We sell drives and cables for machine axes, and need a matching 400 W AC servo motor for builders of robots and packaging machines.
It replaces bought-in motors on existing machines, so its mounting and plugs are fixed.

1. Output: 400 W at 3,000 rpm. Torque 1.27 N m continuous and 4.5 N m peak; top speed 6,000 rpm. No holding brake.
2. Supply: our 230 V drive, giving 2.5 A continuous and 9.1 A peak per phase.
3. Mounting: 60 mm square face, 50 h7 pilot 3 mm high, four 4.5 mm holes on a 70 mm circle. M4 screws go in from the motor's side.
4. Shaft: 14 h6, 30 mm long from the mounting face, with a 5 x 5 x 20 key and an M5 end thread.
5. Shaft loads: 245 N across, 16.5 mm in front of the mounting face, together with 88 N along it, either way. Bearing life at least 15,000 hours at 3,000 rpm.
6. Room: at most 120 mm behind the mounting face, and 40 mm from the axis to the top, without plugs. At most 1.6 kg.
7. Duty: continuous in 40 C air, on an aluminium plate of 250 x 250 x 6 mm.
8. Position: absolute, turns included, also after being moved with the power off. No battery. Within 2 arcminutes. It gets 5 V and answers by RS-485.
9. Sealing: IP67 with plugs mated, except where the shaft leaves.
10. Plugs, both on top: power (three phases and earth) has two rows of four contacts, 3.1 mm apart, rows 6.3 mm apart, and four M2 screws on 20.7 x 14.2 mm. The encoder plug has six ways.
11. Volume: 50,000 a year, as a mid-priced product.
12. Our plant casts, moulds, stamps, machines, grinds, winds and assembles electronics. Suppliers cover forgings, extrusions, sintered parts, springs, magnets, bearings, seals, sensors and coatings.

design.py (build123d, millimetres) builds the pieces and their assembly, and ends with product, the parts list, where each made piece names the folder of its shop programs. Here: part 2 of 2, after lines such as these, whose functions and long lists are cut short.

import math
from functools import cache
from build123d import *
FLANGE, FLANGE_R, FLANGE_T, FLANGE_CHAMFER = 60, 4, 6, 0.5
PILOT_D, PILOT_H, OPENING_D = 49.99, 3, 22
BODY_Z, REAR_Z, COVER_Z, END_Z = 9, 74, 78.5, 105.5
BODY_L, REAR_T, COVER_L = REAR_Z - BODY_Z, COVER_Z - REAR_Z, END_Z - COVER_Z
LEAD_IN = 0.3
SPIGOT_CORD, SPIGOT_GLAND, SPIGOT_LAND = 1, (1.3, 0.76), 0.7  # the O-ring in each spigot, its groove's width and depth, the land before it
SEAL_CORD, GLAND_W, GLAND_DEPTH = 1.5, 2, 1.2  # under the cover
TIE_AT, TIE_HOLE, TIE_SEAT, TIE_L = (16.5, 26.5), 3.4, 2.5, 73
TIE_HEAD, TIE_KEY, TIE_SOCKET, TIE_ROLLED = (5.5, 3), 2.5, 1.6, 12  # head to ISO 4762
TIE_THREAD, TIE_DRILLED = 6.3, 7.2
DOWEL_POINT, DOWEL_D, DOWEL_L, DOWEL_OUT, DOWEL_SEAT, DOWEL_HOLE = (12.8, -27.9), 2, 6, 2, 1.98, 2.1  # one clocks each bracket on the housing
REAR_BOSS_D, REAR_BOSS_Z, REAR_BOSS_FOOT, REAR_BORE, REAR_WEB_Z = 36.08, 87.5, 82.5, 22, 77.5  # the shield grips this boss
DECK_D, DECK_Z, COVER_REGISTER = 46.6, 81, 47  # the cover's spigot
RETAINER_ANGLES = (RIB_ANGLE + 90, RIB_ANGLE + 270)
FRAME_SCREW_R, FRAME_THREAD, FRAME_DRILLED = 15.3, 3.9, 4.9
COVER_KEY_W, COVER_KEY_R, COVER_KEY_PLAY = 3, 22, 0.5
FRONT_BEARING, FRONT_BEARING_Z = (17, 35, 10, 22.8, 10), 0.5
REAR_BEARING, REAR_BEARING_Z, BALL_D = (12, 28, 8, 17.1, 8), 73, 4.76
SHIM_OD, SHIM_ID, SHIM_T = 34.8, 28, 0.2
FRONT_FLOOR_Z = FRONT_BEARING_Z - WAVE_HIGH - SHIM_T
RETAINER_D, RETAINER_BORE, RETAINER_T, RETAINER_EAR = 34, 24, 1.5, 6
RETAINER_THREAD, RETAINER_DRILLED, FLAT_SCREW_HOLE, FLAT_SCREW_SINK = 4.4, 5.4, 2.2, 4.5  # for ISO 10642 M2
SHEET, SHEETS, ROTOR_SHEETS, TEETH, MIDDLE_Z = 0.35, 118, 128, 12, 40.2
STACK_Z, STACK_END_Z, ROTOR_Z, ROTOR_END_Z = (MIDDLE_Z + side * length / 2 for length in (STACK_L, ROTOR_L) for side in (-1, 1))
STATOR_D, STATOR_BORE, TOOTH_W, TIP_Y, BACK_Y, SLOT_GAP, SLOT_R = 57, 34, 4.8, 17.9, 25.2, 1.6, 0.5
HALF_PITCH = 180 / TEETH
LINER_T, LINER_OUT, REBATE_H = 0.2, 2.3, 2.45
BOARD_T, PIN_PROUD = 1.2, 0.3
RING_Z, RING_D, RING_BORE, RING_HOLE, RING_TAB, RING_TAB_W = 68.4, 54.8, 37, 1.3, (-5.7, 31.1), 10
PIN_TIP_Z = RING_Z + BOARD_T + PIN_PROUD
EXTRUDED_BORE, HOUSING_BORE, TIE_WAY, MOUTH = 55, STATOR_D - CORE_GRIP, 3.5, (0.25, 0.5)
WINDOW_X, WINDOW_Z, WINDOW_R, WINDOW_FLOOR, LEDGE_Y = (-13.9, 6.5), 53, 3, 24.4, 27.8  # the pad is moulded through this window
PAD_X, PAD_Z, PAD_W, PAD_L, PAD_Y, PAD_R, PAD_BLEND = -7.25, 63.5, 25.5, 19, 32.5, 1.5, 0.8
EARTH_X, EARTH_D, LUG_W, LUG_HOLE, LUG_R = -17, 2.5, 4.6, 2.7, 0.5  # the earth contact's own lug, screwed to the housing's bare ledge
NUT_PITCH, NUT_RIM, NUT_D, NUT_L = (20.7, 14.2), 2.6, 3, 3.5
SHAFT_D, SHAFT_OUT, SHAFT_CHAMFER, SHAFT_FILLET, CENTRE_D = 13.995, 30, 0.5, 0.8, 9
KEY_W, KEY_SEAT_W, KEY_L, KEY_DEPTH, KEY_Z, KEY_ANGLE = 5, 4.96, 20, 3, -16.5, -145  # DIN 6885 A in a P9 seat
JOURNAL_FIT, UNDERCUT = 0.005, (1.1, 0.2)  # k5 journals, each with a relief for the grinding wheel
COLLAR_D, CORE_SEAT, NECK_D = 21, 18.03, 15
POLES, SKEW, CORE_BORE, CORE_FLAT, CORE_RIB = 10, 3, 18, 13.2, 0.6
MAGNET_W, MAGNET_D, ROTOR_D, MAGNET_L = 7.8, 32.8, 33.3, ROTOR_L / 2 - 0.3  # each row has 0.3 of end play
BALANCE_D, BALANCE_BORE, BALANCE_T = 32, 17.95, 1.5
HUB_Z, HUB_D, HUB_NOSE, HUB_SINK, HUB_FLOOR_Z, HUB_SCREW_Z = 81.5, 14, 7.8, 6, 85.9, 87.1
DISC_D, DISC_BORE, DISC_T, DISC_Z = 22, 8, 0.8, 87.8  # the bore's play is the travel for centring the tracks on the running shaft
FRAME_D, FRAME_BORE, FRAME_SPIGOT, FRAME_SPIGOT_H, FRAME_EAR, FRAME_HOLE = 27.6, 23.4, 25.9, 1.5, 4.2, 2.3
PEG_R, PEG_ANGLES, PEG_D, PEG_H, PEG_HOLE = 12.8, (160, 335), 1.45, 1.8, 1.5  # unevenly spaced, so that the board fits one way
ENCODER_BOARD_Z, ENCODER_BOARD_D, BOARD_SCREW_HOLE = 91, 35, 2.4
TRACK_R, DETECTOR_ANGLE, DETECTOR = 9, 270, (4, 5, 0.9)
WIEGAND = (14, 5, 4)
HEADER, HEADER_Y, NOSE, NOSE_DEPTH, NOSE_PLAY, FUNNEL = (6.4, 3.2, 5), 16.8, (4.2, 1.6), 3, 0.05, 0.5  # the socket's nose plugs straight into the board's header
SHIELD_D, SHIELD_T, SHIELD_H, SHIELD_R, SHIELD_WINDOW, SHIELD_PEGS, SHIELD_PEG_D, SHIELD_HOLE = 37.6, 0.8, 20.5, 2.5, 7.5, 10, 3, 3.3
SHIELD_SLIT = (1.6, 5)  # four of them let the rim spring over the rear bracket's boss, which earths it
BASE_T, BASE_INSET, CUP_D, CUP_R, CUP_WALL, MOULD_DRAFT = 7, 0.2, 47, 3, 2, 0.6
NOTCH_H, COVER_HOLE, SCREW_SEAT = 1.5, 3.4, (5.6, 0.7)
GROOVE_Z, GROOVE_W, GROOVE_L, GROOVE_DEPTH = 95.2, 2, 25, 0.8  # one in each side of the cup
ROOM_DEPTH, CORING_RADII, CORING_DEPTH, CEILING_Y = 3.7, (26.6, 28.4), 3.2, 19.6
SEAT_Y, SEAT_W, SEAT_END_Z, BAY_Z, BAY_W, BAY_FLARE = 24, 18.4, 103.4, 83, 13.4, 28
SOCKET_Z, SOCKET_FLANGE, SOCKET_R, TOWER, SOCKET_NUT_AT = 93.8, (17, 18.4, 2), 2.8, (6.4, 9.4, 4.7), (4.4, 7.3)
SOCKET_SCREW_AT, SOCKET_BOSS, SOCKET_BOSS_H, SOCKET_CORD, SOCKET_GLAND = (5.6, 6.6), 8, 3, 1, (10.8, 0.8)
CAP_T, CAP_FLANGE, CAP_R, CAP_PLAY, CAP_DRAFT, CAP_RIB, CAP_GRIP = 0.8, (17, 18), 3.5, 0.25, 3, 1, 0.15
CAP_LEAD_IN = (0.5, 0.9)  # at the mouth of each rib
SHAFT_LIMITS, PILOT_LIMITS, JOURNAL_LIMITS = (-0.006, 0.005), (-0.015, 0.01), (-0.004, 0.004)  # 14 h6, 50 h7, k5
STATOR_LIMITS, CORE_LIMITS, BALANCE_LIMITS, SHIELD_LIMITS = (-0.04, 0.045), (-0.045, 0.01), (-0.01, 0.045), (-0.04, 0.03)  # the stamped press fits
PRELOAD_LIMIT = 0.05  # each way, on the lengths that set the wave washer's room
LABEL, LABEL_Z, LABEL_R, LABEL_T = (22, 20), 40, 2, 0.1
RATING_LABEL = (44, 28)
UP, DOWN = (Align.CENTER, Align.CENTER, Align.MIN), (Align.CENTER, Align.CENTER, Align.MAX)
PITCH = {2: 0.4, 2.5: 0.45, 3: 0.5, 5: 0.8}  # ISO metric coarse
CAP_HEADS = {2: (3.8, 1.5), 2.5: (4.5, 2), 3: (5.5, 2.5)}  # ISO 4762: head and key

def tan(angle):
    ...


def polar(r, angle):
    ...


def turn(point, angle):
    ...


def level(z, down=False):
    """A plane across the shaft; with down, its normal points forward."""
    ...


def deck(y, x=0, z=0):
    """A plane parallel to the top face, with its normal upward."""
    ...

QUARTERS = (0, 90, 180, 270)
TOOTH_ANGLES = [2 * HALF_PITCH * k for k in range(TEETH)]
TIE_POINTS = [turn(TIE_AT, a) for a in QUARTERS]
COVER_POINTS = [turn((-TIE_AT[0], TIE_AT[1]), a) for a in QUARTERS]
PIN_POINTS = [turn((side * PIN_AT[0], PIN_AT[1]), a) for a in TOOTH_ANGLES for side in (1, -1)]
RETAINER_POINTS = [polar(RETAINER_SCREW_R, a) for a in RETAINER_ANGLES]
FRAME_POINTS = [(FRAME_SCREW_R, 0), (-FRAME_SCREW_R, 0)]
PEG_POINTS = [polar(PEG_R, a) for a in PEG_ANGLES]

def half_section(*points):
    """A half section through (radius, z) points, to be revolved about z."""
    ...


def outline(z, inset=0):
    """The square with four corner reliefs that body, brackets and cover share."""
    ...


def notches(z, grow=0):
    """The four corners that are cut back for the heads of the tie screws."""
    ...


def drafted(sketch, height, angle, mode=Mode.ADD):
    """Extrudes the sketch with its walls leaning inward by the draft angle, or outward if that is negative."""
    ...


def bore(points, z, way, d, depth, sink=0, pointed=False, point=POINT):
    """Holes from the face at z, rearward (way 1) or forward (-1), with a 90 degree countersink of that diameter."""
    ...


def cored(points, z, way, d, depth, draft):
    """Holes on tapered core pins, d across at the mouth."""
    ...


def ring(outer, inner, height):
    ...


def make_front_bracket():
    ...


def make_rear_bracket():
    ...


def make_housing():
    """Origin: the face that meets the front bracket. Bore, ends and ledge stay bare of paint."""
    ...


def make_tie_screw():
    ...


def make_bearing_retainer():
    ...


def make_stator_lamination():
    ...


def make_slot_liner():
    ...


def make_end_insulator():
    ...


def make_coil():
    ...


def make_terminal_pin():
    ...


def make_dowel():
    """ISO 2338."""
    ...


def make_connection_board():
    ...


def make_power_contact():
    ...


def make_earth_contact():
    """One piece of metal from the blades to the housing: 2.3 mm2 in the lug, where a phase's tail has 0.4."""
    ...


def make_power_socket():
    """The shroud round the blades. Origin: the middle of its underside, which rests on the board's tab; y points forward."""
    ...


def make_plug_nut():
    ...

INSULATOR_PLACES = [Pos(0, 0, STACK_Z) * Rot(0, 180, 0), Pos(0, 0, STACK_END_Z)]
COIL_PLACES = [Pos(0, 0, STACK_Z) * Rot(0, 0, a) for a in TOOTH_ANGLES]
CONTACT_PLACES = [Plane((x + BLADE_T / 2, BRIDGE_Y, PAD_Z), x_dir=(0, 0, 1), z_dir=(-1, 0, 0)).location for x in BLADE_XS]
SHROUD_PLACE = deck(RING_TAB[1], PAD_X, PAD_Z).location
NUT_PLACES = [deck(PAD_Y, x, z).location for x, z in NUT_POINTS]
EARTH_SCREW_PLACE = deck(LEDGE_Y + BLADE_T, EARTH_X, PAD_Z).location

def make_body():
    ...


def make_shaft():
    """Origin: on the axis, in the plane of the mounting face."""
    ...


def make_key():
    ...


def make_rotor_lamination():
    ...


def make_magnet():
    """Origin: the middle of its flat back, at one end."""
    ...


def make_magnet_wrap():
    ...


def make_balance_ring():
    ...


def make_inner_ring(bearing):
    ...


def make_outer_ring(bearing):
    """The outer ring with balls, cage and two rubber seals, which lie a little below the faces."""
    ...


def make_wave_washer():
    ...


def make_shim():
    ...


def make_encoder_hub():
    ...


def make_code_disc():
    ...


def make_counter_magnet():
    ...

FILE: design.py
@cache
def make_encoder_frame():
    """It spaces the board from the rear bracket and locates it; its bore passes over the disc. Origin: the face that lies on the bracket."""
    top, spigot = ENCODER_BOARD_Z - REAR_BOSS_Z, FRAME_SPIGOT / 2
    with BuildPart() as part:
        with BuildSketch(mode=Mode.PRIVATE) as wall:
            Circle(FRAME_D / 2)
            SlotCenterToCenter(2 * FRAME_SCREW_R, FRAME_EAR)
        drafted(wall.sketch, top, MOULD_DRAFT)
        revolve(half_section((0, 0), (spigot, 0), (spigot, LEAD_IN - FRAME_SPIGOT_H), (spigot - LEAD_IN, -FRAME_SPIGOT_H), (0, -FRAME_SPIGOT_H)), Axis.Z)
        cored([(0, 0)], -FRAME_SPIGOT_H, 1, FRAME_BORE, top + FRAME_SPIGOT_H, MOULD_DRAFT)
        bore(FRAME_POINTS, 0, 1, FRAME_HOLE, top)
        with Locations(*[(x, y, top) for x, y in PEG_POINTS]):
            Cylinder(PEG_D / 2, PEG_H, align=UP)
        chamfer(part.edges().group_by(Axis.Z)[-1], LEAD_IN)
    return part.part


def make_encoder_board():
    with BuildPart() as part:
        Cylinder(ENCODER_BOARD_D / 2, BOARD_T, align=UP)
        bore(FRAME_POINTS, 0, 1, BOARD_SCREW_HOLE, BOARD_T)
        bore(PEG_POINTS, 0, 1, PEG_HOLE, BOARD_T)
    return part.part


def make_detector():
    """LED and photodiode array side by side under one glass. Origin: the face that is soldered to the board."""
    with BuildPart() as part:
        Box(*DETECTOR, align=DOWN)
    return part.part


def make_wiegand_coil():
    length, width, high = WIEGAND
    with BuildPart() as part:
        with GridLocations(length - 2, 0, 2, 1):
            Box(2, width, high, align=UP)
        with Locations((0, 0, high / 2 + 0.1)):
            Cylinder(high / 2 - 0.3, length - 2, rotation=(0, 90, 0))
    return part.part


def nose_section(z, grow=0):
    """The cross-section of the encoder socket's nose, with the rib that keys it."""
    with BuildSketch(level(z)) as sketch:
        Rectangle(NOSE[0] + 2 * grow, NOSE[1] + 2 * grow)
        with Locations((NOSE[0] / 4, NOSE[1] / 2)):
            Rectangle(0.8 + 2 * grow, 0.4 + 2 * grow)
    return sketch.sketch


def make_board_header():
    """Origin: the middle of its mouth. A funnel leads the nose in, and the contacts float."""
    with BuildPart() as part:
        Box(*HEADER, align=DOWN)
        extrude(nose_section(0, NOSE_PLAY), amount=-NOSE_DEPTH - 0.5, mode=Mode.SUBTRACT)
        with BuildSketch(mode=Mode.PRIVATE) as funnel:
            Rectangle(NOSE[0] + 2 * FUNNEL, NOSE[1] + 2 * FUNNEL)
        drafted(funnel.sketch, -2 * FUNNEL, 30, Mode.SUBTRACT)
    return part.part


def shield_form(wall):
    """The solid that the shield's outside (wall 0) or inside encloses. Origin: the outside of its bottom."""
    with BuildPart() as part:
        with Locations((0, 0, wall)):
            Cylinder(SHIELD_D / 2 - wall, SHIELD_H - wall, align=UP)
        fillet(part.edges().filter_by(GeomType.CIRCLE).sort_by(Axis.Z)[0], SHIELD_R + SHIELD_T - wall)
    return part.part


def make_shield():
    with BuildPart() as part:
        add(shield_form(0))
        add(shield_form(SHIELD_T), mode=Mode.SUBTRACT)
        bore([(SHIELD_PEGS / 2, 0), (-SHIELD_PEGS / 2, 0)], 0, 1, SHIELD_HOLE, SHIELD_T)
        with Locations(deck(0, 0, END_Z - CUP_WALL - SOCKET_Z)):
            Cylinder(SHIELD_WINDOW / 2, SHIELD_D, align=UP, mode=Mode.SUBTRACT)
        for plane in (Plane.XZ, Plane.YZ):
            with BuildSketch(plane):
                with Locations((0, SHIELD_H)):
                    SlotOverall(2 * SHIELD_SLIT[1], SHIELD_SLIT[0], rotation=90)
            extrude(amount=SHIELD_D, both=True, mode=Mode.SUBTRACT)
    return part.part


# ---------------------------------------------------------------- cover and encoder socket
SOCKET_SCREW_POINTS = [(side * SOCKET_SCREW_AT[0], SOCKET_Z + side * SOCKET_SCREW_AT[1]) for side in (1, -1)]
SOCKET_NUT_POINTS = [(-side * SOCKET_NUT_AT[0], SOCKET_Z + side * SOCKET_NUT_AT[1]) for side in (1, -1)]


def cover_outside():
    """The cover as one solid. Origin: the face that meets the rear bracket."""
    with BuildPart() as part:
        drafted(outline(0, BASE_INSET), BASE_T, 1)
        fillet(part.faces().sort_by(Axis.Z)[-1].edges(), 0.4)
        with Locations((0, 0, BASE_T)):
            Cone(CUP_D / 2 + (COVER_L - BASE_T) * tan(MOULD_DRAFT), CUP_D / 2, COVER_L - BASE_T, align=UP)
        fillet(part.faces().sort_by(Axis.Z)[-1].edges(), CUP_R)
        with Locations(*[(x, y, BASE_T) for x, y in COVER_POINTS]):
            Cone(SCREW_SEAT[0] / 2, SCREW_SEAT[0] / 2 - 0.05, SCREW_SEAT[1], align=UP)
        with BuildSketch(level(GROOVE_Z - COVER_Z)):
            Rectangle(FLANGE, GROOVE_L)
            Circle(CUP_D / 2 + (END_Z - GROOVE_Z) * tan(MOULD_DRAFT) - GROOVE_DEPTH, mode=Mode.SUBTRACT)
        extrude(amount=GROOVE_W / 2, both=True, mode=Mode.SUBTRACT)
        # the flat seat of the socket
        with BuildSketch(deck(SEAT_Y - 5, 0, (BASE_T + SEAT_END_Z - COVER_Z) / 2)) as seat:
            Trapezoid(SEAT_W + 0.4, SEAT_END_Z - COVER_Z - BASE_T, 90 - MOULD_DRAFT, rotation=180)
            fillet(seat.vertices().group_by(Axis.Y)[0], SOCKET_R)
        extrude(amount=5)
    return part.part


def cover_side_cuts():
    """What the mould's slide forms from above: the bay in the base, the socket's hole and gland, two holes for inserts."""
    with BuildPart() as part:
        with BuildSketch(deck(SEAT_Y, 0, BAY_Z - COVER_Z), mode=Mode.PRIVATE) as bay:
            Trapezoid(BAY_W + 8 * tan(BAY_FLARE), 4, 90 - BAY_FLARE, align=(Align.CENTER, Align.MAX))
            fillet(bay.vertices().group_by(Axis.Y)[-1], 1)
        drafted(bay.sketch, FLANGE / 2 - SEAT_Y + 1, -1)
        with Locations(deck(SEAT_Y, 0, SOCKET_Z - COVER_Z)):
            Cone(SOCKET_BOSS / 2 + 0.02, SOCKET_BOSS / 2 + 0.1, 6, align=DOWN)
            Cylinder(SOCKET_GLAND[0] / 2, SOCKET_GLAND[1], align=DOWN)
        with Locations(*[deck(SEAT_Y, x, z - COVER_Z) for x, z in SOCKET_SCREW_POINTS]):
            Cylinder(1.5, 3, align=DOWN)
            Cylinder(1, 3.6, align=DOWN)
    return part.part


def cover_room():
    """What the mould's core forms: register, gland, the encoder's room, the screws' holes and notches, and the coring."""
    register, inner, end = COVER_REGISTER / 2, CUP_D / 2 - CUP_WALL + 0.1, COVER_L - CUP_WALL
    with BuildPart() as part:
        with BuildSketch(level(ROOM_DEPTH), mode=Mode.PRIVATE) as room:
            Circle(inner + (end - ROOM_DEPTH) * tan(MOULD_DRAFT))
            with Locations((0, CEILING_Y)):
                Rectangle(FLANGE, 10, align=(Align.CENTER, Align.MIN), mode=Mode.SUBTRACT)
        drafted(room.sketch, end - ROOM_DEPTH, MOULD_DRAFT)
        fillet(part.faces().sort_by(Axis.Z)[-1].edges(), CUP_R - CUP_WALL + 0.2)
        revolve(half_section((0, 0), (register + GLAND_W, 0), (register + GLAND_W, GLAND_DEPTH), (register, GLAND_DEPTH), (register, ROOM_DEPTH), (0, ROOM_DEPTH)), Axis.Z)
        with Locations((0, -COVER_KEY_R - 1, GLAND_DEPTH)):
            Box(COVER_KEY_W, 2, ROOM_DEPTH - GLAND_DEPTH, align=UP, mode=Mode.SUBTRACT)
        with Locations((SHIELD_PEGS / 2, 0, end), (-SHIELD_PEGS / 2, 0, end)):
            Cylinder(SHIELD_PEG_D / 2, 1.5, align=DOWN, mode=Mode.SUBTRACT)
        extrude(notches(0, 0.3), amount=NOTCH_H)
        with BuildSketch(mode=Mode.PRIVATE) as coring:
            Circle(CORING_RADII[1])
            Circle(CORING_RADII[0], mode=Mode.SUBTRACT)
            add(notches(0, 1.6), mode=Mode.SUBTRACT)
            with PolarLocations(math.hypot(*TIE_AT) - 3, 4, math.degrees(math.atan2(*TIE_AT[::-1]))):
                Rectangle(8, 11, mode=Mode.SUBTRACT)
        drafted(coring.sketch, CORING_DEPTH, 1)
        with Locations(*[(x, y, NOTCH_H) for x, y in TIE_POINTS]):
            Cone(1.5, 1.4, CORING_DEPTH, align=UP)
        with Locations(*COVER_POINTS):
            Cone(COVER_HOLE / 2 + 0.1, COVER_HOLE / 2, BASE_T + SCREW_SEAT[1], align=UP)
    return part.part


@cache
def make_cover():
    with BuildPart() as part:
        add(cover_outside())
        add(cover_room(), mode=Mode.SUBTRACT)
        add(cover_side_cuts(), mode=Mode.SUBTRACT)
    return part.part


def make_encoder_socket():
    """Origin: the middle of the face that lies on the cover; y points forward."""
    thick = SOCKET_FLANGE[2]
    with BuildPart() as part:
        with BuildSketch():
            RectangleRounded(*SOCKET_FLANGE[:2], SOCKET_R)
        extrude(amount=thick)
        with BuildSketch(level(thick)):
            RectangleRounded(*TOWER[:2], 0.6)
        extrude(amount=TOWER[2])
        chamfer(part.faces().sort_by(Axis.Z)[-1].edges(), LEAD_IN)
        with BuildSketch(level(thick + TOWER[2])):
            RectangleRounded(TOWER[0] - 1.6, TOWER[1] - 1.6, 0.3)
            with GridLocations(2.4, 2, 2, 3):  # the pins: 5 V, 0 V, two data lines and two for the screen
                Circle(0.3, mode=Mode.SUBTRACT)
        extrude(amount=0.5 - TOWER[2], mode=Mode.SUBTRACT)
        Cylinder(SOCKET_BOSS / 2, SOCKET_BOSS_H, align=DOWN)
        extrude(nose_section(0), amount=HEADER_Y - NOSE_DEPTH - SEAT_Y)
        chamfer(part.faces().sort_by(Axis.Z)[0].edges(), 0.15)
        bore([(x, SOCKET_Z - z) for x, z in SOCKET_SCREW_POINTS], thick, -1, FLAT_SCREW_HOLE, thick, sink=FLAT_SCREW_SINK)
        bore([(x, SOCKET_Z - z) for x, z in SOCKET_NUT_POINTS], thick, -1, NUT_RIM, thick - 0.2)
    return part.part


def make_socket_nut():
    return ring(NUT_RIM, 1.6, SOCKET_FLANGE[2] - 0.2)


def cap_form(wall):
    """The tower that the cap is drawn over (wall 0), or its outside. Four grooves become the ribs that grip the socket."""
    high, lean = TOWER[2] + 0.1, tan(CAP_DRAFT)
    half = [side / 2 + CAP_PLAY + wall + high * lean for side in TOWER[:2]]
    with BuildPart() as part:
        with BuildSketch(mode=Mode.PRIVATE) as foot:
            RectangleRounded(2 * half[0], 2 * half[1], 1.2 + wall)
        drafted(foot.sketch, high + wall, CAP_DRAFT)
        fillet(part.faces().sort_by(Axis.Z)[-1].edges(), 0.3 + wall)
        for a, side in zip(QUARTERS, TOWER[:2] * 2):
            radius, lead = CAP_RIB / 2 + CAP_T - wall - 0.1, 0 if wall else CAP_LEAD_IN[0]
            with BuildPart(mode=Mode.PRIVATE) as rib:
                revolve(half_section((0, 0), (radius - lead, 0), (radius + 0.02, CAP_LEAD_IN[1]), (radius + 0.12, high + 1), (0, high + 1)), Axis.Z)
            with Locations(polar(side / 2 + CAP_RIB / 2 + CAP_T - CAP_GRIP, a)):
                add(rib.part, mode=Mode.SUBTRACT)
    return part.part


def make_shipping_cap():
    """Origin: the underside of its brim."""
    with BuildPart() as part:
        with BuildSketch():
            RectangleRounded(*CAP_FLANGE, CAP_R)
        extrude(amount=CAP_T)
        add(cap_form(CAP_T))
        add(cap_form(0), mode=Mode.SUBTRACT)
    return part.part


def make_label(size):
    with BuildPart() as part:
        with BuildSketch():
            RectangleRounded(*size, LABEL_R)
        extrude(amount=LABEL_T)
    return part.part


def make_side_label():
    return make_label(LABEL)


def make_rating_label():
    return make_label(RATING_LABEL)


# ---------------------------------------------------------------- standard parts
def shank(d, length):
    return [(0, -length), (d / 2 - 0.12 * d, -length), (d / 2, 0.12 * d - length)]

def make_cap_screw(d, length):
    """ISO 4762."""
    head, key = CAP_HEADS[d]
    with BuildPart() as part:
        revolve(half_section(*shank(d, length), (d / 2, 0), (head / 2, 0), (head / 2, 0.9 * d), (head / 2 - 0.08 * d, d), (0, d)), Axis.Z)
        with BuildSketch(level(d)):
            RegularPolygon(key / 2, 6, major_radius=False)
        extrude(amount=-0.55 * d, mode=Mode.SUBTRACT)
    return part.part


def make_cover_screw():
    """ISO 7380 M3 x 12."""
    with BuildPart() as part:
        revolve(half_section(*shank(3, 12), (1.5, 0), (2.85, 0), (2.85, 1.65), (0, 1.65)), Axis.Z)
        fillet(part.faces().sort_by(Axis.Z)[-1].edges(), 1.3)
        with BuildSketch(level(1.65)):
            RegularPolygon(1, 6, major_radius=False)
        extrude(amount=-1.1, mode=Mode.SUBTRACT)
    return part.part


def make_flat_screw():
    """ISO 10642 M2 x 5."""
    with BuildPart() as part:
        revolve(half_section(*shank(2, 5), (1, -1.24), (2.24, 0), (0, 0)), Axis.Z)
        with BuildSketch():
            RegularPolygon(0.65, 6, major_radius=False)
        extrude(amount=-0.9, mode=Mode.SUBTRACT)
    return part.part


def make_cover_insert():
    with BuildPart() as part:
        Cylinder(1.5, 3, align=DOWN)
        Cylinder(1, 3, align=DOWN, mode=Mode.SUBTRACT)
    return part.part


def make_o_ring(d, cord):
    with BuildPart() as part:
        Torus((d + cord) / 2, cord / 2)
    return part.part


if __name__ == "__main__":
    MOTOR = Plane((0, 0, FLANGE / 2), x_dir=(0, 1, 0), z_dir=(1, 0, 0)).location
    ROTOR = MOTOR * Rot(0, 0, KEY_ANGLE)

    def at(z, point=(0, 0), angle=0, frame=MOTOR):
        return frame * Pos(*point, z) * Rot(0, 0, angle)

    def world(x, y, z):
        return list((MOTOR * Pos(x, y, z)).position)

    stator_lamination, slot_liner, end_insulator = make_stator_lamination(), make_slot_liner(), make_end_insulator()
    coil, terminal_pin, plug_nut, rotor_lamination, magnet = make_coil(), make_terminal_pin(), make_plug_nut(), make_rotor_lamination(), make_magnet()
    balance_ring, socket_nut, cover_insert, dowel = make_balance_ring(), make_socket_nut(), make_cover_insert(), make_dowel()
    tie_screw, frame_screw, cover_screw, flat_screw = make_tie_screw(), make_cap_screw(2, 8), make_cover_screw(), make_flat_screw()
    body_seal = make_o_ring(STATOR_D - 2 * SPIGOT_CORD, SPIGOT_CORD)
    board_top, socket_top, gland = ENCODER_BOARD_Z + BOARD_T, SEAT_Y + SOCKET_FLANGE[2], SPIGOT_LAND + SPIGOT_GLAND[0] / 2
    pack, turned_over = ROTOR_SHEETS // 2, Pos(0, 0, SHEET) * Rot(0, 180, 0)
    magnet_rows = [(ROTOR_Z, -SKEW / 2), (ROTOR_END_Z - MAGNET_L, SKEW / 2)]

    assembly = Compound(children=[
        MOTOR * make_front_bracket(),  # Front bracket-1
        at(BODY_Z) * make_housing(),  # Housing-1
        at(BODY_Z) * make_body(),  # Body-1
        at(REAR_Z) * make_rear_bracket(),  # Rear bracket-1
        *[at(REAR_Z + TIE_SEAT, p) * tie_screw for p in TIE_POINTS],  # Tie screw
        *[at(z, DOWEL_POINT) * dowel for z in (BODY_Z - DOWEL_OUT, REAR_Z + DOWEL_OUT - DOWEL_L)],  # Dowel
        *[at(z) * body_seal for z in (BODY_Z + gland, REAR_Z - gland)],  # Body seal
        *[at(STACK_Z + SHEET * k) * stator_lamination for k in range(SHEETS)],  # Stator lamination
        *[at(STACK_Z - LINER_OUT, angle=a + HALF_PITCH) * slot_liner for a in TOOTH_ANGLES],  # Slot liner
        *[MOTOR * place * end_insulator for place in INSULATOR_PLACES],  # End insulator
        *[MOTOR * place * coil for place in COIL_PLACES],  # Coil
        *[at(PIN_TIP_Z, p) * terminal_pin for p in PIN_POINTS],  # Terminal pin
        at(RING_Z) * make_connection_board(),  # Connection board-1
        *[MOTOR * place * make_power_contact() for place in CONTACT_PLACES[:3]],  # Power contact
        MOTOR * CONTACT_PLACES[3] * make_earth_contact(),  # Earth contact-1
        MOTOR * SHROUD_PLACE * make_power_socket(),  # Power socket-1
        *[MOTOR * place * plug_nut for place in NUT_PLACES],  # Plug nut
        MOTOR * EARTH_SCREW_PLACE * make_cap_screw(EARTH_D, 4),  # Earth screw-1
        ROTOR * make_shaft(),  # Shaft-1
        ROTOR * deck(7 - KEY_DEPTH, 0, KEY_Z).location * Rot(0, 0, 90) * make_key(),  # Key-1
        *[at(ROTOR_Z + SHEET * k, frame=ROTOR) * (turned_over if k >= pack else Pos()) * rotor_lamination for k in range(ROTOR_SHEETS)],  # Rotor lamination
        *[at(z, frame=ROTOR) * balance_ring for z in (ROTOR_Z - BALANCE_T, ROTOR_END_Z)],  # Balance ring
        *[at(z, angle=skew + 360 / POLES * k, frame=ROTOR) * Pos(0, CORE_FLAT) * magnet for z, skew in magnet_rows for k in range(POLES)],  # Magnet
        at(ROTOR_Z, frame=ROTOR) * make_magnet_wrap(),  # Magnet wrap-1
        at(FRONT_BEARING_Z) * make_inner_ring(FRONT_BEARING),  # Front bearing inner-1
        at(FRONT_BEARING_Z) * make_outer_ring(FRONT_BEARING),  # Front bearing outer-1
        at(REAR_BEARING_Z) * make_inner_ring(REAR_BEARING),  # Rear bearing inner-1
        at(REAR_BEARING_Z) * make_outer_ring(REAR_BEARING),  # Rear bearing outer-1
        at(FRONT_FLOOR_Z) * make_shim(),  # Shim-1
        at(FRONT_FLOOR_Z + SHIM_T) * make_wave_washer(),  # Wave washer-1
        at(REAR_BEARING_Z - RETAINER_T, angle=RETAINER_ANGLES[0]) * make_bearing_retainer(),  # Bearing retainer-1
        *[at(REAR_BEARING_Z - RETAINER_T, p) * Rot(0, 180, 0) * flat_screw for p in RETAINER_POINTS],  # Retainer screw
        at(REAR_BOSS_Z) * make_encoder_frame(),  # Encoder frame-1
        *[at(board_top, p) * frame_screw for p in FRAME_POINTS],  # Frame screw
        at(HUB_Z) * make_encoder_hub(),  # Encoder hub-1
        at(HUB_SCREW_Z) * make_cap_screw(3, 8),  # Hub screw-1
        at(DISC_Z) * make_code_disc(),  # Code disc-1
        at(DISC_Z + DISC_T) * make_counter_magnet(),  # Counter magnet-1
        at(ENCODER_BOARD_Z) * make_encoder_board(),  # Encoder board-1
        at(ENCODER_BOARD_Z, polar(TRACK_R, DETECTOR_ANGLE), DETECTOR_ANGLE) * make_detector(),  # Detector-1
        at(board_top) * make_wiegand_coil(),  # Wiegand coil-1
        MOTOR * deck(HEADER_Y, 0, SOCKET_Z).location * make_board_header(),  # Board header-1
        at(END_Z - CUP_WALL) * Rot(0, 180, 0) * make_shield(),  # Shield-1
        at(COVER_Z + GLAND_DEPTH / 2) * make_o_ring(COVER_REGISTER, SEAL_CORD),  # Cover seal-1
        at(COVER_Z) * make_cover(),  # Cover-1
        *[at(COVER_Z + BASE_T + SCREW_SEAT[1], p) * cover_screw for p in COVER_POINTS],  # Cover screw
        *[MOTOR * deck(SEAT_Y, x, z).location * cover_insert for x, z in SOCKET_SCREW_POINTS],  # Cover insert
        MOTOR * deck(SEAT_Y - SOCKET_GLAND[1] / 2, 0, SOCKET_Z).location * make_o_ring(SOCKET_BOSS, SOCKET_CORD),  # Socket seal-1
        MOTOR * deck(SEAT_Y, 0, SOCKET_Z).location * make_encoder_socket(),  # Encoder socket-1
        *[MOTOR * deck(SEAT_Y + 0.2, x, z).location * socket_nut for x, z in SOCKET_NUT_POINTS],  # Socket nut
        *[MOTOR * deck(socket_top, x, z).location * flat_screw for x, z in SOCKET_SCREW_POINTS],  # Socket screw
        MOTOR * deck(socket_top, 0, SOCKET_Z).location * make_shipping_cap(),  # Shipping cap-1
        MOTOR * Plane((-FLANGE / 2, 0, LABEL_Z), x_dir=(0, 0, 1), z_dir=(-1, 0, 0)).location * make_side_label(),  # Side label-1
        MOTOR * Plane((FLANGE / 2, 0, LABEL_Z), x_dir=(0, 0, 1), z_dir=(1, 0, 0)).location * make_rating_label(),  # Rating label-1
    ])

    def copies(piece, count):
        return [f"{piece}-{k + 1}" for k in range(count)]

    def made(folder, material, finish, **more):
        return {"folder": folder, "material": material, "finish": finish, **more}

    def bought(name, material, finish, grams, **more):
        return {"bought": name, "material": material, "finish": finish, "grams": grams, **more}

    def thread(d, start, end):
        return {"male": False, "d": d, "pitch": PITCH.get(d, 0.35), "from": start, "to": end}

    def limits(d, z, size):
        return {"at": [0, 0, z], "d": d, "size": list(size)}

    def length_to(y, z):
        return {"at": [0, y, z], "place": PRELOAD_LIMIT}

    def put(names, way, travel):
        return {"put": [names] if isinstance(names, str) else names, "from": way, "travel": travel}

    def outward(angle):
        return [0, *turn((0, 1), angle)]

    FRONT, REAR, TOP, BELOW = [-1, 0, 0], [1, 0, 0], [0, 0, 1], [0, 0, -1]
    stator_sheets, rotor_sheets, magnets = copies("Stator lamination", SHEETS), copies("Rotor lamination", ROTOR_SHEETS), copies("Magnet", 2 * POLES)
    packs = {"core": stator_sheets, "front pack": rotor_sheets[:pack], "rear pack": rotor_sheets[pack:]}
    liners, coils, pins = copies("Slot liner", TEETH), copies("Coil", TEETH), copies("Terminal pin", 2 * TEETH)
    phases, plug_nuts = copies("Power contact", 3), copies("Plug nut", 4)
    contacts = [*phases, "Earth contact-1"]
    journals = [limits(bearing[0] + JOURNAL_FIT, z + bearing[2] / 2, JOURNAL_LIMITS) for bearing, z in ((FRONT_BEARING, FRONT_BEARING_Z), (REAR_BEARING, REAR_BEARING_Z))]
    SOCKET_NAME = "encoder receptacle, 6 pins, 30 V 1 A, IP67, 125 C, with a keyed board plug and two nuts"

    product = {
        "name": "AC servo motor, 400 W, 3000 rpm, 60 mm flange, absolute encoder",
        "yearly": 50000,
        "pieces": {
            "Front bracket": made("front_bracket", "aluminium A380", "aluminium", threads=[thread(3, [*p, BODY_Z], [*p, BODY_Z - TIE_THREAD]) for p in TIE_POINTS]),
            "Housing": made("housing", "aluminium 6063-T6", "#141416 paint", threads=[thread(EARTH_D, [EARTH_X, LEDGE_Y, PAD_Z - BODY_Z], [EARTH_X, LEDGE_Y - 4, PAD_Z - BODY_Z])]),
            "Body": made("body", "bakelite", "#141416 plastic"),
            "Rear bracket": made("rear_bracket", "aluminium A380", "aluminium"),
            "Tie screw": made("tie_screw", "bolt steel 23MnB4", "blackened steel", threads=[{**thread(3, [0, 0, TIE_ROLLED - TIE_L], [0, 0, -TIE_L]), "male": True}]),
            "Stator lamination": made("stator_lamination", "electrical steel M270-35A", "steel"),
            "End insulator": made("end_insulator", "PPS-GF40", "#d8cfb4 plastic"),
            "Connection board": made("connection_board", "FR4", "green"),
            "Power contact": made("power_contact", "brass C260", "gold"),
            "Power socket": made("power_socket", "PPS-GF40", "#141416 plastic"),
            "Earth contact": made("earth_contact", "brass C260", "gold"),
            "Shaft": made("shaft", "steel C45", "bright steel"),
            "Rotor lamination": made("rotor_lamination", "electrical steel M270-35A", "steel"),
            "Balance ring": made("balance_ring", "brass C260", "brass"),
            "Bearing retainer": made("bearing_retainer", "steel DC01", "zinc steel"),
            "Encoder frame": made("encoder_frame", "PPS-GF40", "black plastic"),
            "Encoder hub": made("encoder_hub", "stainless steel 303", "stainless steel"),
            "Encoder board": made("encoder_board", "FR4", "green"),
            "Shield": made("shield", "steel DC01", "zinc steel"),
            "Cover": made("cover", "PBT-GF30 V0", "#1c1c1e plastic"),
            "Shipping cap": made("shipping_cap", "PP", "clear", flexible=True),
            "Side label": made("side_label", "PET", "white plastic"),
            "Rating label": made("rating_label", "PET", "white plastic"),
            "Coil": bought("enamelled copper winding wire 0.45, grade 2, class F, 47 turns, 0.56 ohm", "copper", "copper", 7.7),
            "Slot liner": bought("slot liner, cut and creased, polyester laminate DMD 0.2, class F", "PET", "white plastic", 0.3),
            "Terminal pin": bought("tinned solder pin 1 x 5.8, knurled end", "brass C260", "tin", 0.04),
            "Plug nut": bought("blind moulding insert M2 x 3.5, knurled", "brass C360", "nickel", 0.12, threads=[thread(2, [0, 0, 0], [0, 0, 0.5 - NUT_L])]),
            "Magnet": bought("NdFeB N42SH segment magnet 7.8 x 3.2 x 22.1", "neodymium", "nickel", 3.95),
            "Magnet wrap": bought("glass-fibre banding tape 0.25, resin bonded", "glass fibre", "#cdbf8e plastic", 2.1),
            "Key": bought("parallel key DIN6885 A 5 x 5 x 20, steel C45", "steel C45", "bright steel", 3.71),
            "Front bearing inner": {"bought": "BEARING 6003", "grams": 13},
            "Front bearing outer": {"bought": "BEARING 6003", "finish": "blackened steel", "grams": 26},
            "Rear bearing inner": {"bought": "BEARING 6001", "grams": 6},
            "Rear bearing outer": {"bought": "BEARING 6001", "finish": "blackened steel", "grams": 16},
            "Wave washer": bought("wave spring washer for bearing 6003, 34.6 x 28 x 0.5, 3.25 free, 115 N at 2", "spring steel", "bright steel", 1.3, flexible=True),
            "Shim": bought("shim ring 28 x 34.8 x 0.2", "spring steel", "blackened steel", 0.5),
            "Code disc": bought("reflective chrome-on-glass absolute code disc 22 x 8 x 0.8", "glass", "chrome", 0.7),
            "Counter magnet": bought("ring magnet 12 x 8 x 1.5, magnetised across, neodymium N38SH, 150 C", "neodymium", "nickel", 0.7),
            "Detector": bought("reflective optical encoder chip with its own LED, 3.3 V, 125 C, gap 1.5 +-0.5, offset +-0.4", "epoxy", "black plastic", 0.05),
            "Wiegand coil": bought("Wiegand pulse sensor 14 x 5 x 4, 125 C", "copper", "copper", 0.8),
            "Board header": bought("floating board socket, 6 ways, side entry, keyed, +-0.5, 1 A, 125 C", "PPS-GF40", "#eee8d5 plastic", 0.15),
            "Encoder socket": bought(SOCKET_NAME, "PBT-GF30", "black plastic", 1.6),
            "Socket nut": bought(SOCKET_NAME, "brass C360", "copper", 0.05),
            "Dowel": {"bought": "ISO2338 2x6"},
            # the resin locks the earth screw; the tie, retainer, hub and cover screws go in with thread locker, which isn't listed as a join
            "Earth screw": {"bought": "ISO4762 M2.5x4", "finish": "zinc steel"},
            "Retainer screw": {"bought": "ISO10642 M2x5"},
            "Frame screw": {"bought": "ISO4762 M2x8", "finish": "zinc steel"},
            "Hub screw": {"bought": "ISO4762 M3x8"},
            "Cover screw": {"bought": "ISO7380 M3x12", "finish": "blackened steel"},
            "Socket screw": {"bought": "ISO10642 M2x5", "finish": "blackened steel"},
            "Cover insert": {"bought": "INSERT M2x3"},
            "Body seal": {"bought": "ORING 55x1", "material": "rubber FKM"},
            "Cover seal": {"bought": "ORING 47x1.5", "material": "rubber FKM"},
            "Socket seal": {"bought": "ORING 8x1", "material": "rubber FKM"},
        },
        "tolerances": {
            "Shaft": {"features": [limits(SHAFT_D, KEY_Z, SHAFT_LIMITS), *journals, length_to(-(REAR_BEARING[0] + NECK_D) / 4, REAR_BEARING_Z)]},
            "Front bracket": {"features": [limits(PILOT_D, -PILOT_H / 2, PILOT_LIMITS), length_to(-SHIM_ID / 2, FRONT_FLOOR_Z)]},
            "Housing": {"features": [length_to(-(HOUSING_BORE + FLANGE) / 4, BODY_L)]},
            "Stator lamination": {"features": [limits(STATOR_D, SHEET / 2, STATOR_LIMITS)]},
            "Rotor lamination": {"features": [limits(CORE_BORE, SHEET / 2, CORE_LIMITS)]},
            "Balance ring": {"features": [limits(BALANCE_BORE, BALANCE_T / 2, BALANCE_LIMITS)]},
            "Shield": {"features": [limits(SHIELD_D - 2 * SHIELD_T, SHIELD_H - SHIELD_SLIT[1] / 2, SHIELD_LIMITS)]},
        },
        "bodies": {
            "stator": ["Front bracket-1", "Housing-1", "Body-1", "Rear bracket-1"],
            "rotor": ["Shaft-1", "Key-1", *rotor_sheets, "Balance ring-1", "Balance ring-2", *magnets, "Magnet wrap-1", "Front bearing inner-1",
                      "Rear bearing inner-1", "Encoder hub-1", "Hub screw-1", "Code disc-1", "Counter magnet-1"],
        },
        "joins": [
            *[[a, b, "glue"] for sheets in packs.values() for a, b in zip(sheets[1:], sheets)],  # bonding varnish on the strip, cured in the die's stacking station
            *[[name, "Housing-1", "press"] for name in (*stator_sheets, "Dowel-1", "Dowel-2")],
            *[["Body-1", name, "overmould"] for name in ("Housing-1", *stator_sheets, *liners, *copies("End insulator", 2), *coils, *pins, "Connection board-1",
                                                        *contacts, "Power socket-1", *plug_nuts, "Earth screw-1")],
            *[["Power socket-1", name, "overmould"] for name in contacts],
            *[[pin, "End insulator-2", "press"] for pin in pins],
            *[[pin, coils[k // 2], "solder"] for k, pin in enumerate(pins)],
            *[[name, "Connection board-1", "solder"] for name in (*pins, *phases)],
            *[[name, "Shaft-1", "press"] for name in (*rotor_sheets, "Balance ring-1", "Balance ring-2", "Front bearing inner-1", "Rear bearing inner-1", "Key-1")],
            *[[name, f"Balance ring-{k // POLES + 1}", "glue"] for k, name in enumerate(magnets)],  # a magnet is bonded with its whole back to 64 sheets, and only at its end to the ring
            *[["Magnet wrap-1", name, "glue"] for name in magnets],
            ["Code disc-1", "Encoder hub-1", "glue"], ["Counter magnet-1", "Encoder hub-1", "glue"],
            ["Encoder hub-1", "Shaft-1", "press"],  # the hub screw draws it onto the taper
            *[[name, "Encoder board-1", "solder"] for name in ("Detector-1", "Wiegand coil-1", "Board header-1")],
            ["Cover insert-1", "Cover-1", "press"], ["Cover insert-2", "Cover-1", "press"],  # knurled, and melted in
            ["Shield-1", "Cover-1", "glue"], ["Shield-1", "Rear bracket-1", "press"],
            ["Shipping cap-1", "Encoder socket-1", "press"], ["Side label-1", "Housing-1", "glue"], ["Rating label-1", "Housing-1", "glue"],
        ],
        "joints": [{"name": "shaft", "type": "hinge", "on": "stator", "moves": "rotor", "at": world(0, 0, 0), "axis": FRONT}],
        # 0.58 N m/A cold and 0.54 warm; 2.5 A rated and 9.1 A peak; 6000 rpm at most
        "drives": [{"joint": "shaft", "by": ["Coil-1", "Magnet-1"], "rated": 1.27, "peak": 4.5, "speed": 36000, "brake": False}],
        "tools": [{"on": "Shaft-1", "at": world(0, 0, KEY_Z), "payload_kg": 25}],
        # Supply rails, both from the servo drive in its cabinet, which also holds the fuses, the stop circuit and safe torque off:
        #   motor: three-phase 230 V PWM, 2.5 A rated, 9.1 A peak -> Power contact-1, -2, -3 (U, V, W) -> Connection board -> Terminal pins -> four Coils a phase, in star
        #   earth: Earth contact -> its lug under the Earth screw -> Housing -> the rim of every lamination, and both brackets on bare, machined joint faces
        #   encoder: 5 V, 0.1 A -> Encoder socket -> Board header -> Encoder board, whose 3.3 V regulator feeds Detector, controller and line driver
        #   data: RS-485 by the same way. Screen: Encoder socket -> Board header -> two plated holes -> Frame screws -> Rear bracket -> Shield
        #   turn counter: Wiegand coil -> rectifier -> its own store, which feeds only the counter and its direction sensor. There is no brake and no fan.
        #   Both sockets reach their boards without wires. The plugs and cables to the drive are sold apart and are left out.
        "cables": [],
        "order": [
            *[{"group": name, "steps": [{"put": sheets[:1]}, *[put(sheet, REAR, 2) for sheet in sheets[1:]]]} for name, sheets in packs.items()],
            {"group": "stator", "steps": [{"put": ["@core"]}, put(liners, REAR, 46), put("End insulator-1", FRONT, 5), put("End insulator-2", REAR, 5), put(pins, REAR, 10),
                                          {"put": coils, "in_place": "wound"}]},
            {"group": "power", "steps": [{"put": contacts}, put("Power socket-1", TOP, 5)]},  # the socket is moulded round its contacts
            {"group": "housing", "steps": [
                {"put": ["Housing-1"]}, put("@stator", REAR, 65),  # into the heated housing, down to its shoulder
                # a jig places the socket from the housing's end, and its tails slide in the board's holes until all is soldered; earth and winding are tested here
                put("@power", TOP, 8), put("Earth screw-1", TOP, 12), put("Connection board-1", REAR, 10), put(plug_nuts, TOP, 5),
                put("Body-1", REAR, 70),  # it doesn't slide in: it is transfer-moulded round all that stands, with the nuts on pins of the mould
                put("Dowel-1", FRONT, 6), put("Dowel-2", REAR, 6)]},
            {"group": "rear", "steps": [{"put": ["Rear bracket-1"]}, put(["Rear bearing inner-1", "Rear bearing outer-1"], FRONT, 12), put("Bearing retainer-1", FRONT, 5),
                                        put(copies("Retainer screw", 2), FRONT, 8), {"put": ["Body seal-2"], "in_place": "opened"}]},
            {"group": "rotor", "steps": [
                {"put": ["Shaft-1"]}, put("Balance ring-1", REAR, 72), put("@front pack", REAR, 70), put("@rear pack", REAR, 48), put("Balance ring-2", REAR, 25),
                *[put(name, outward(KEY_ANGLE + magnet_rows[k // POLES][1] + 360 / POLES * k), 5) for k, name in enumerate(magnets)],
                {"put": ["Magnet wrap-1"], "in_place": "wound"},
                put(["Front bearing inner-1", "Front bearing outer-1"], FRONT, 42)]},  # pressed on by its inner ring, with a tube under the rear journal's shoulder as the anvil
            {"group": "front", "steps": [{"put": ["Front bracket-1"]}, put("Shim-1", REAR, 15), put("Wave washer-1", REAR, 15), {"put": ["Body seal-1"], "in_place": "opened"}]},
            {"group": "motor", "steps": [
                # The shaft is drawn tip down into the socket of an anvil post by its M5 thread. That holds the rotor off the teeth as the housing comes down its guide.
                {"put": ["@rotor"]}, put("@housing", REAR, 82),
                put("@rear", REAR, 18),  # a sleeve presses the bearing on by its inner ring; the housing waits 1.5 low, and is then raised onto the spigot
                put("Encoder hub-1", REAR, 8), put("Hub screw-1", REAR, 15)]},  # the shaft is still on its anvil, and the front outer ring is free
            # The post stands up through the front bracket's opening. It sinks with the guide, and both hold on until the tie screws are tight.
            {"put": ["@front"]}, put("@motor", REAR, 45), put(copies("Tie screw", 4), REAR, 76),
            put("Code disc-1", REAR, 5),  # with the shaft turning, it is nudged under a microscope until its tracks run within 0.003 of the axis (1 arcmin); then the glue is cured
            put("Counter magnet-1", REAR, 5),
            {"group": "electronics", "steps": [{"put": ["Encoder board-1"]}, put("Detector-1", FRONT, 4), put(["Wiegand coil-1", "Board header-1"], REAR, 5),
                                               put("Encoder frame-1", FRONT, 4)]},
            put("@electronics", REAR, 8), put(copies("Frame screw", 2), REAR, 12),
            {"group": "cover", "steps": [{"put": ["Cover-1"]}, put(copies("Cover insert", 2), TOP, 10), put("Shield-1", FRONT, 28)]},
            put("Cover seal-1", REAR, 22), put("@cover", REAR, 25), put(copies("Cover screw", 4), REAR, 22),
            {"group": "socket", "steps": [{"put": ["Encoder socket-1", *copies("Socket nut", 2)]}, put("Socket seal-1", BELOW, 12)]},
            put("@socket", TOP, 18), put(copies("Socket screw", 2), TOP, 12), put("Shipping cap-1", TOP, 8),
            put("Key-1", outward(KEY_ANGLE), 6), put("Side label-1", [0, -1, 0], 3), put("Rating label-1", [0, 1, 0], 3),
        ],
        "show": [{"move": {"shaft": 180}, "seconds": 1}, {"move": {"shaft": 90}, "seconds": 0.7}, {"move": {"shaft": 1170}, "seconds": 2.5, "steady": True},
                 {"move": {"shaft": 0}, "seconds": 1.8}],
        "stands": False, "mounted": ["Front bracket-1"], "part_of": "servo axis of a machine",
        # 400 W is the output at the shaft. IP67 holds with both plugs mated, and not where the shaft leaves
        "spec": {"grams": 1400, "size": [135.5, 60, None], "volts": 230, "watts": 400, "ip": 67, "mates": [["Front bracket-1", "PCD 70"], ["Shaft-1", "M5"]],
                 "loads": [{"on": "Shaft-1", "newtons": 245, "way": BELOW, "at": world(0, 0, KEY_Z)}, {"on": "Shaft-1", "newtons": 88, "way": REAR, "at": world(0, 0, -SHAFT_OUT)},
                           {"joint": "shaft", "newton_metres": 4.5}]},
    }
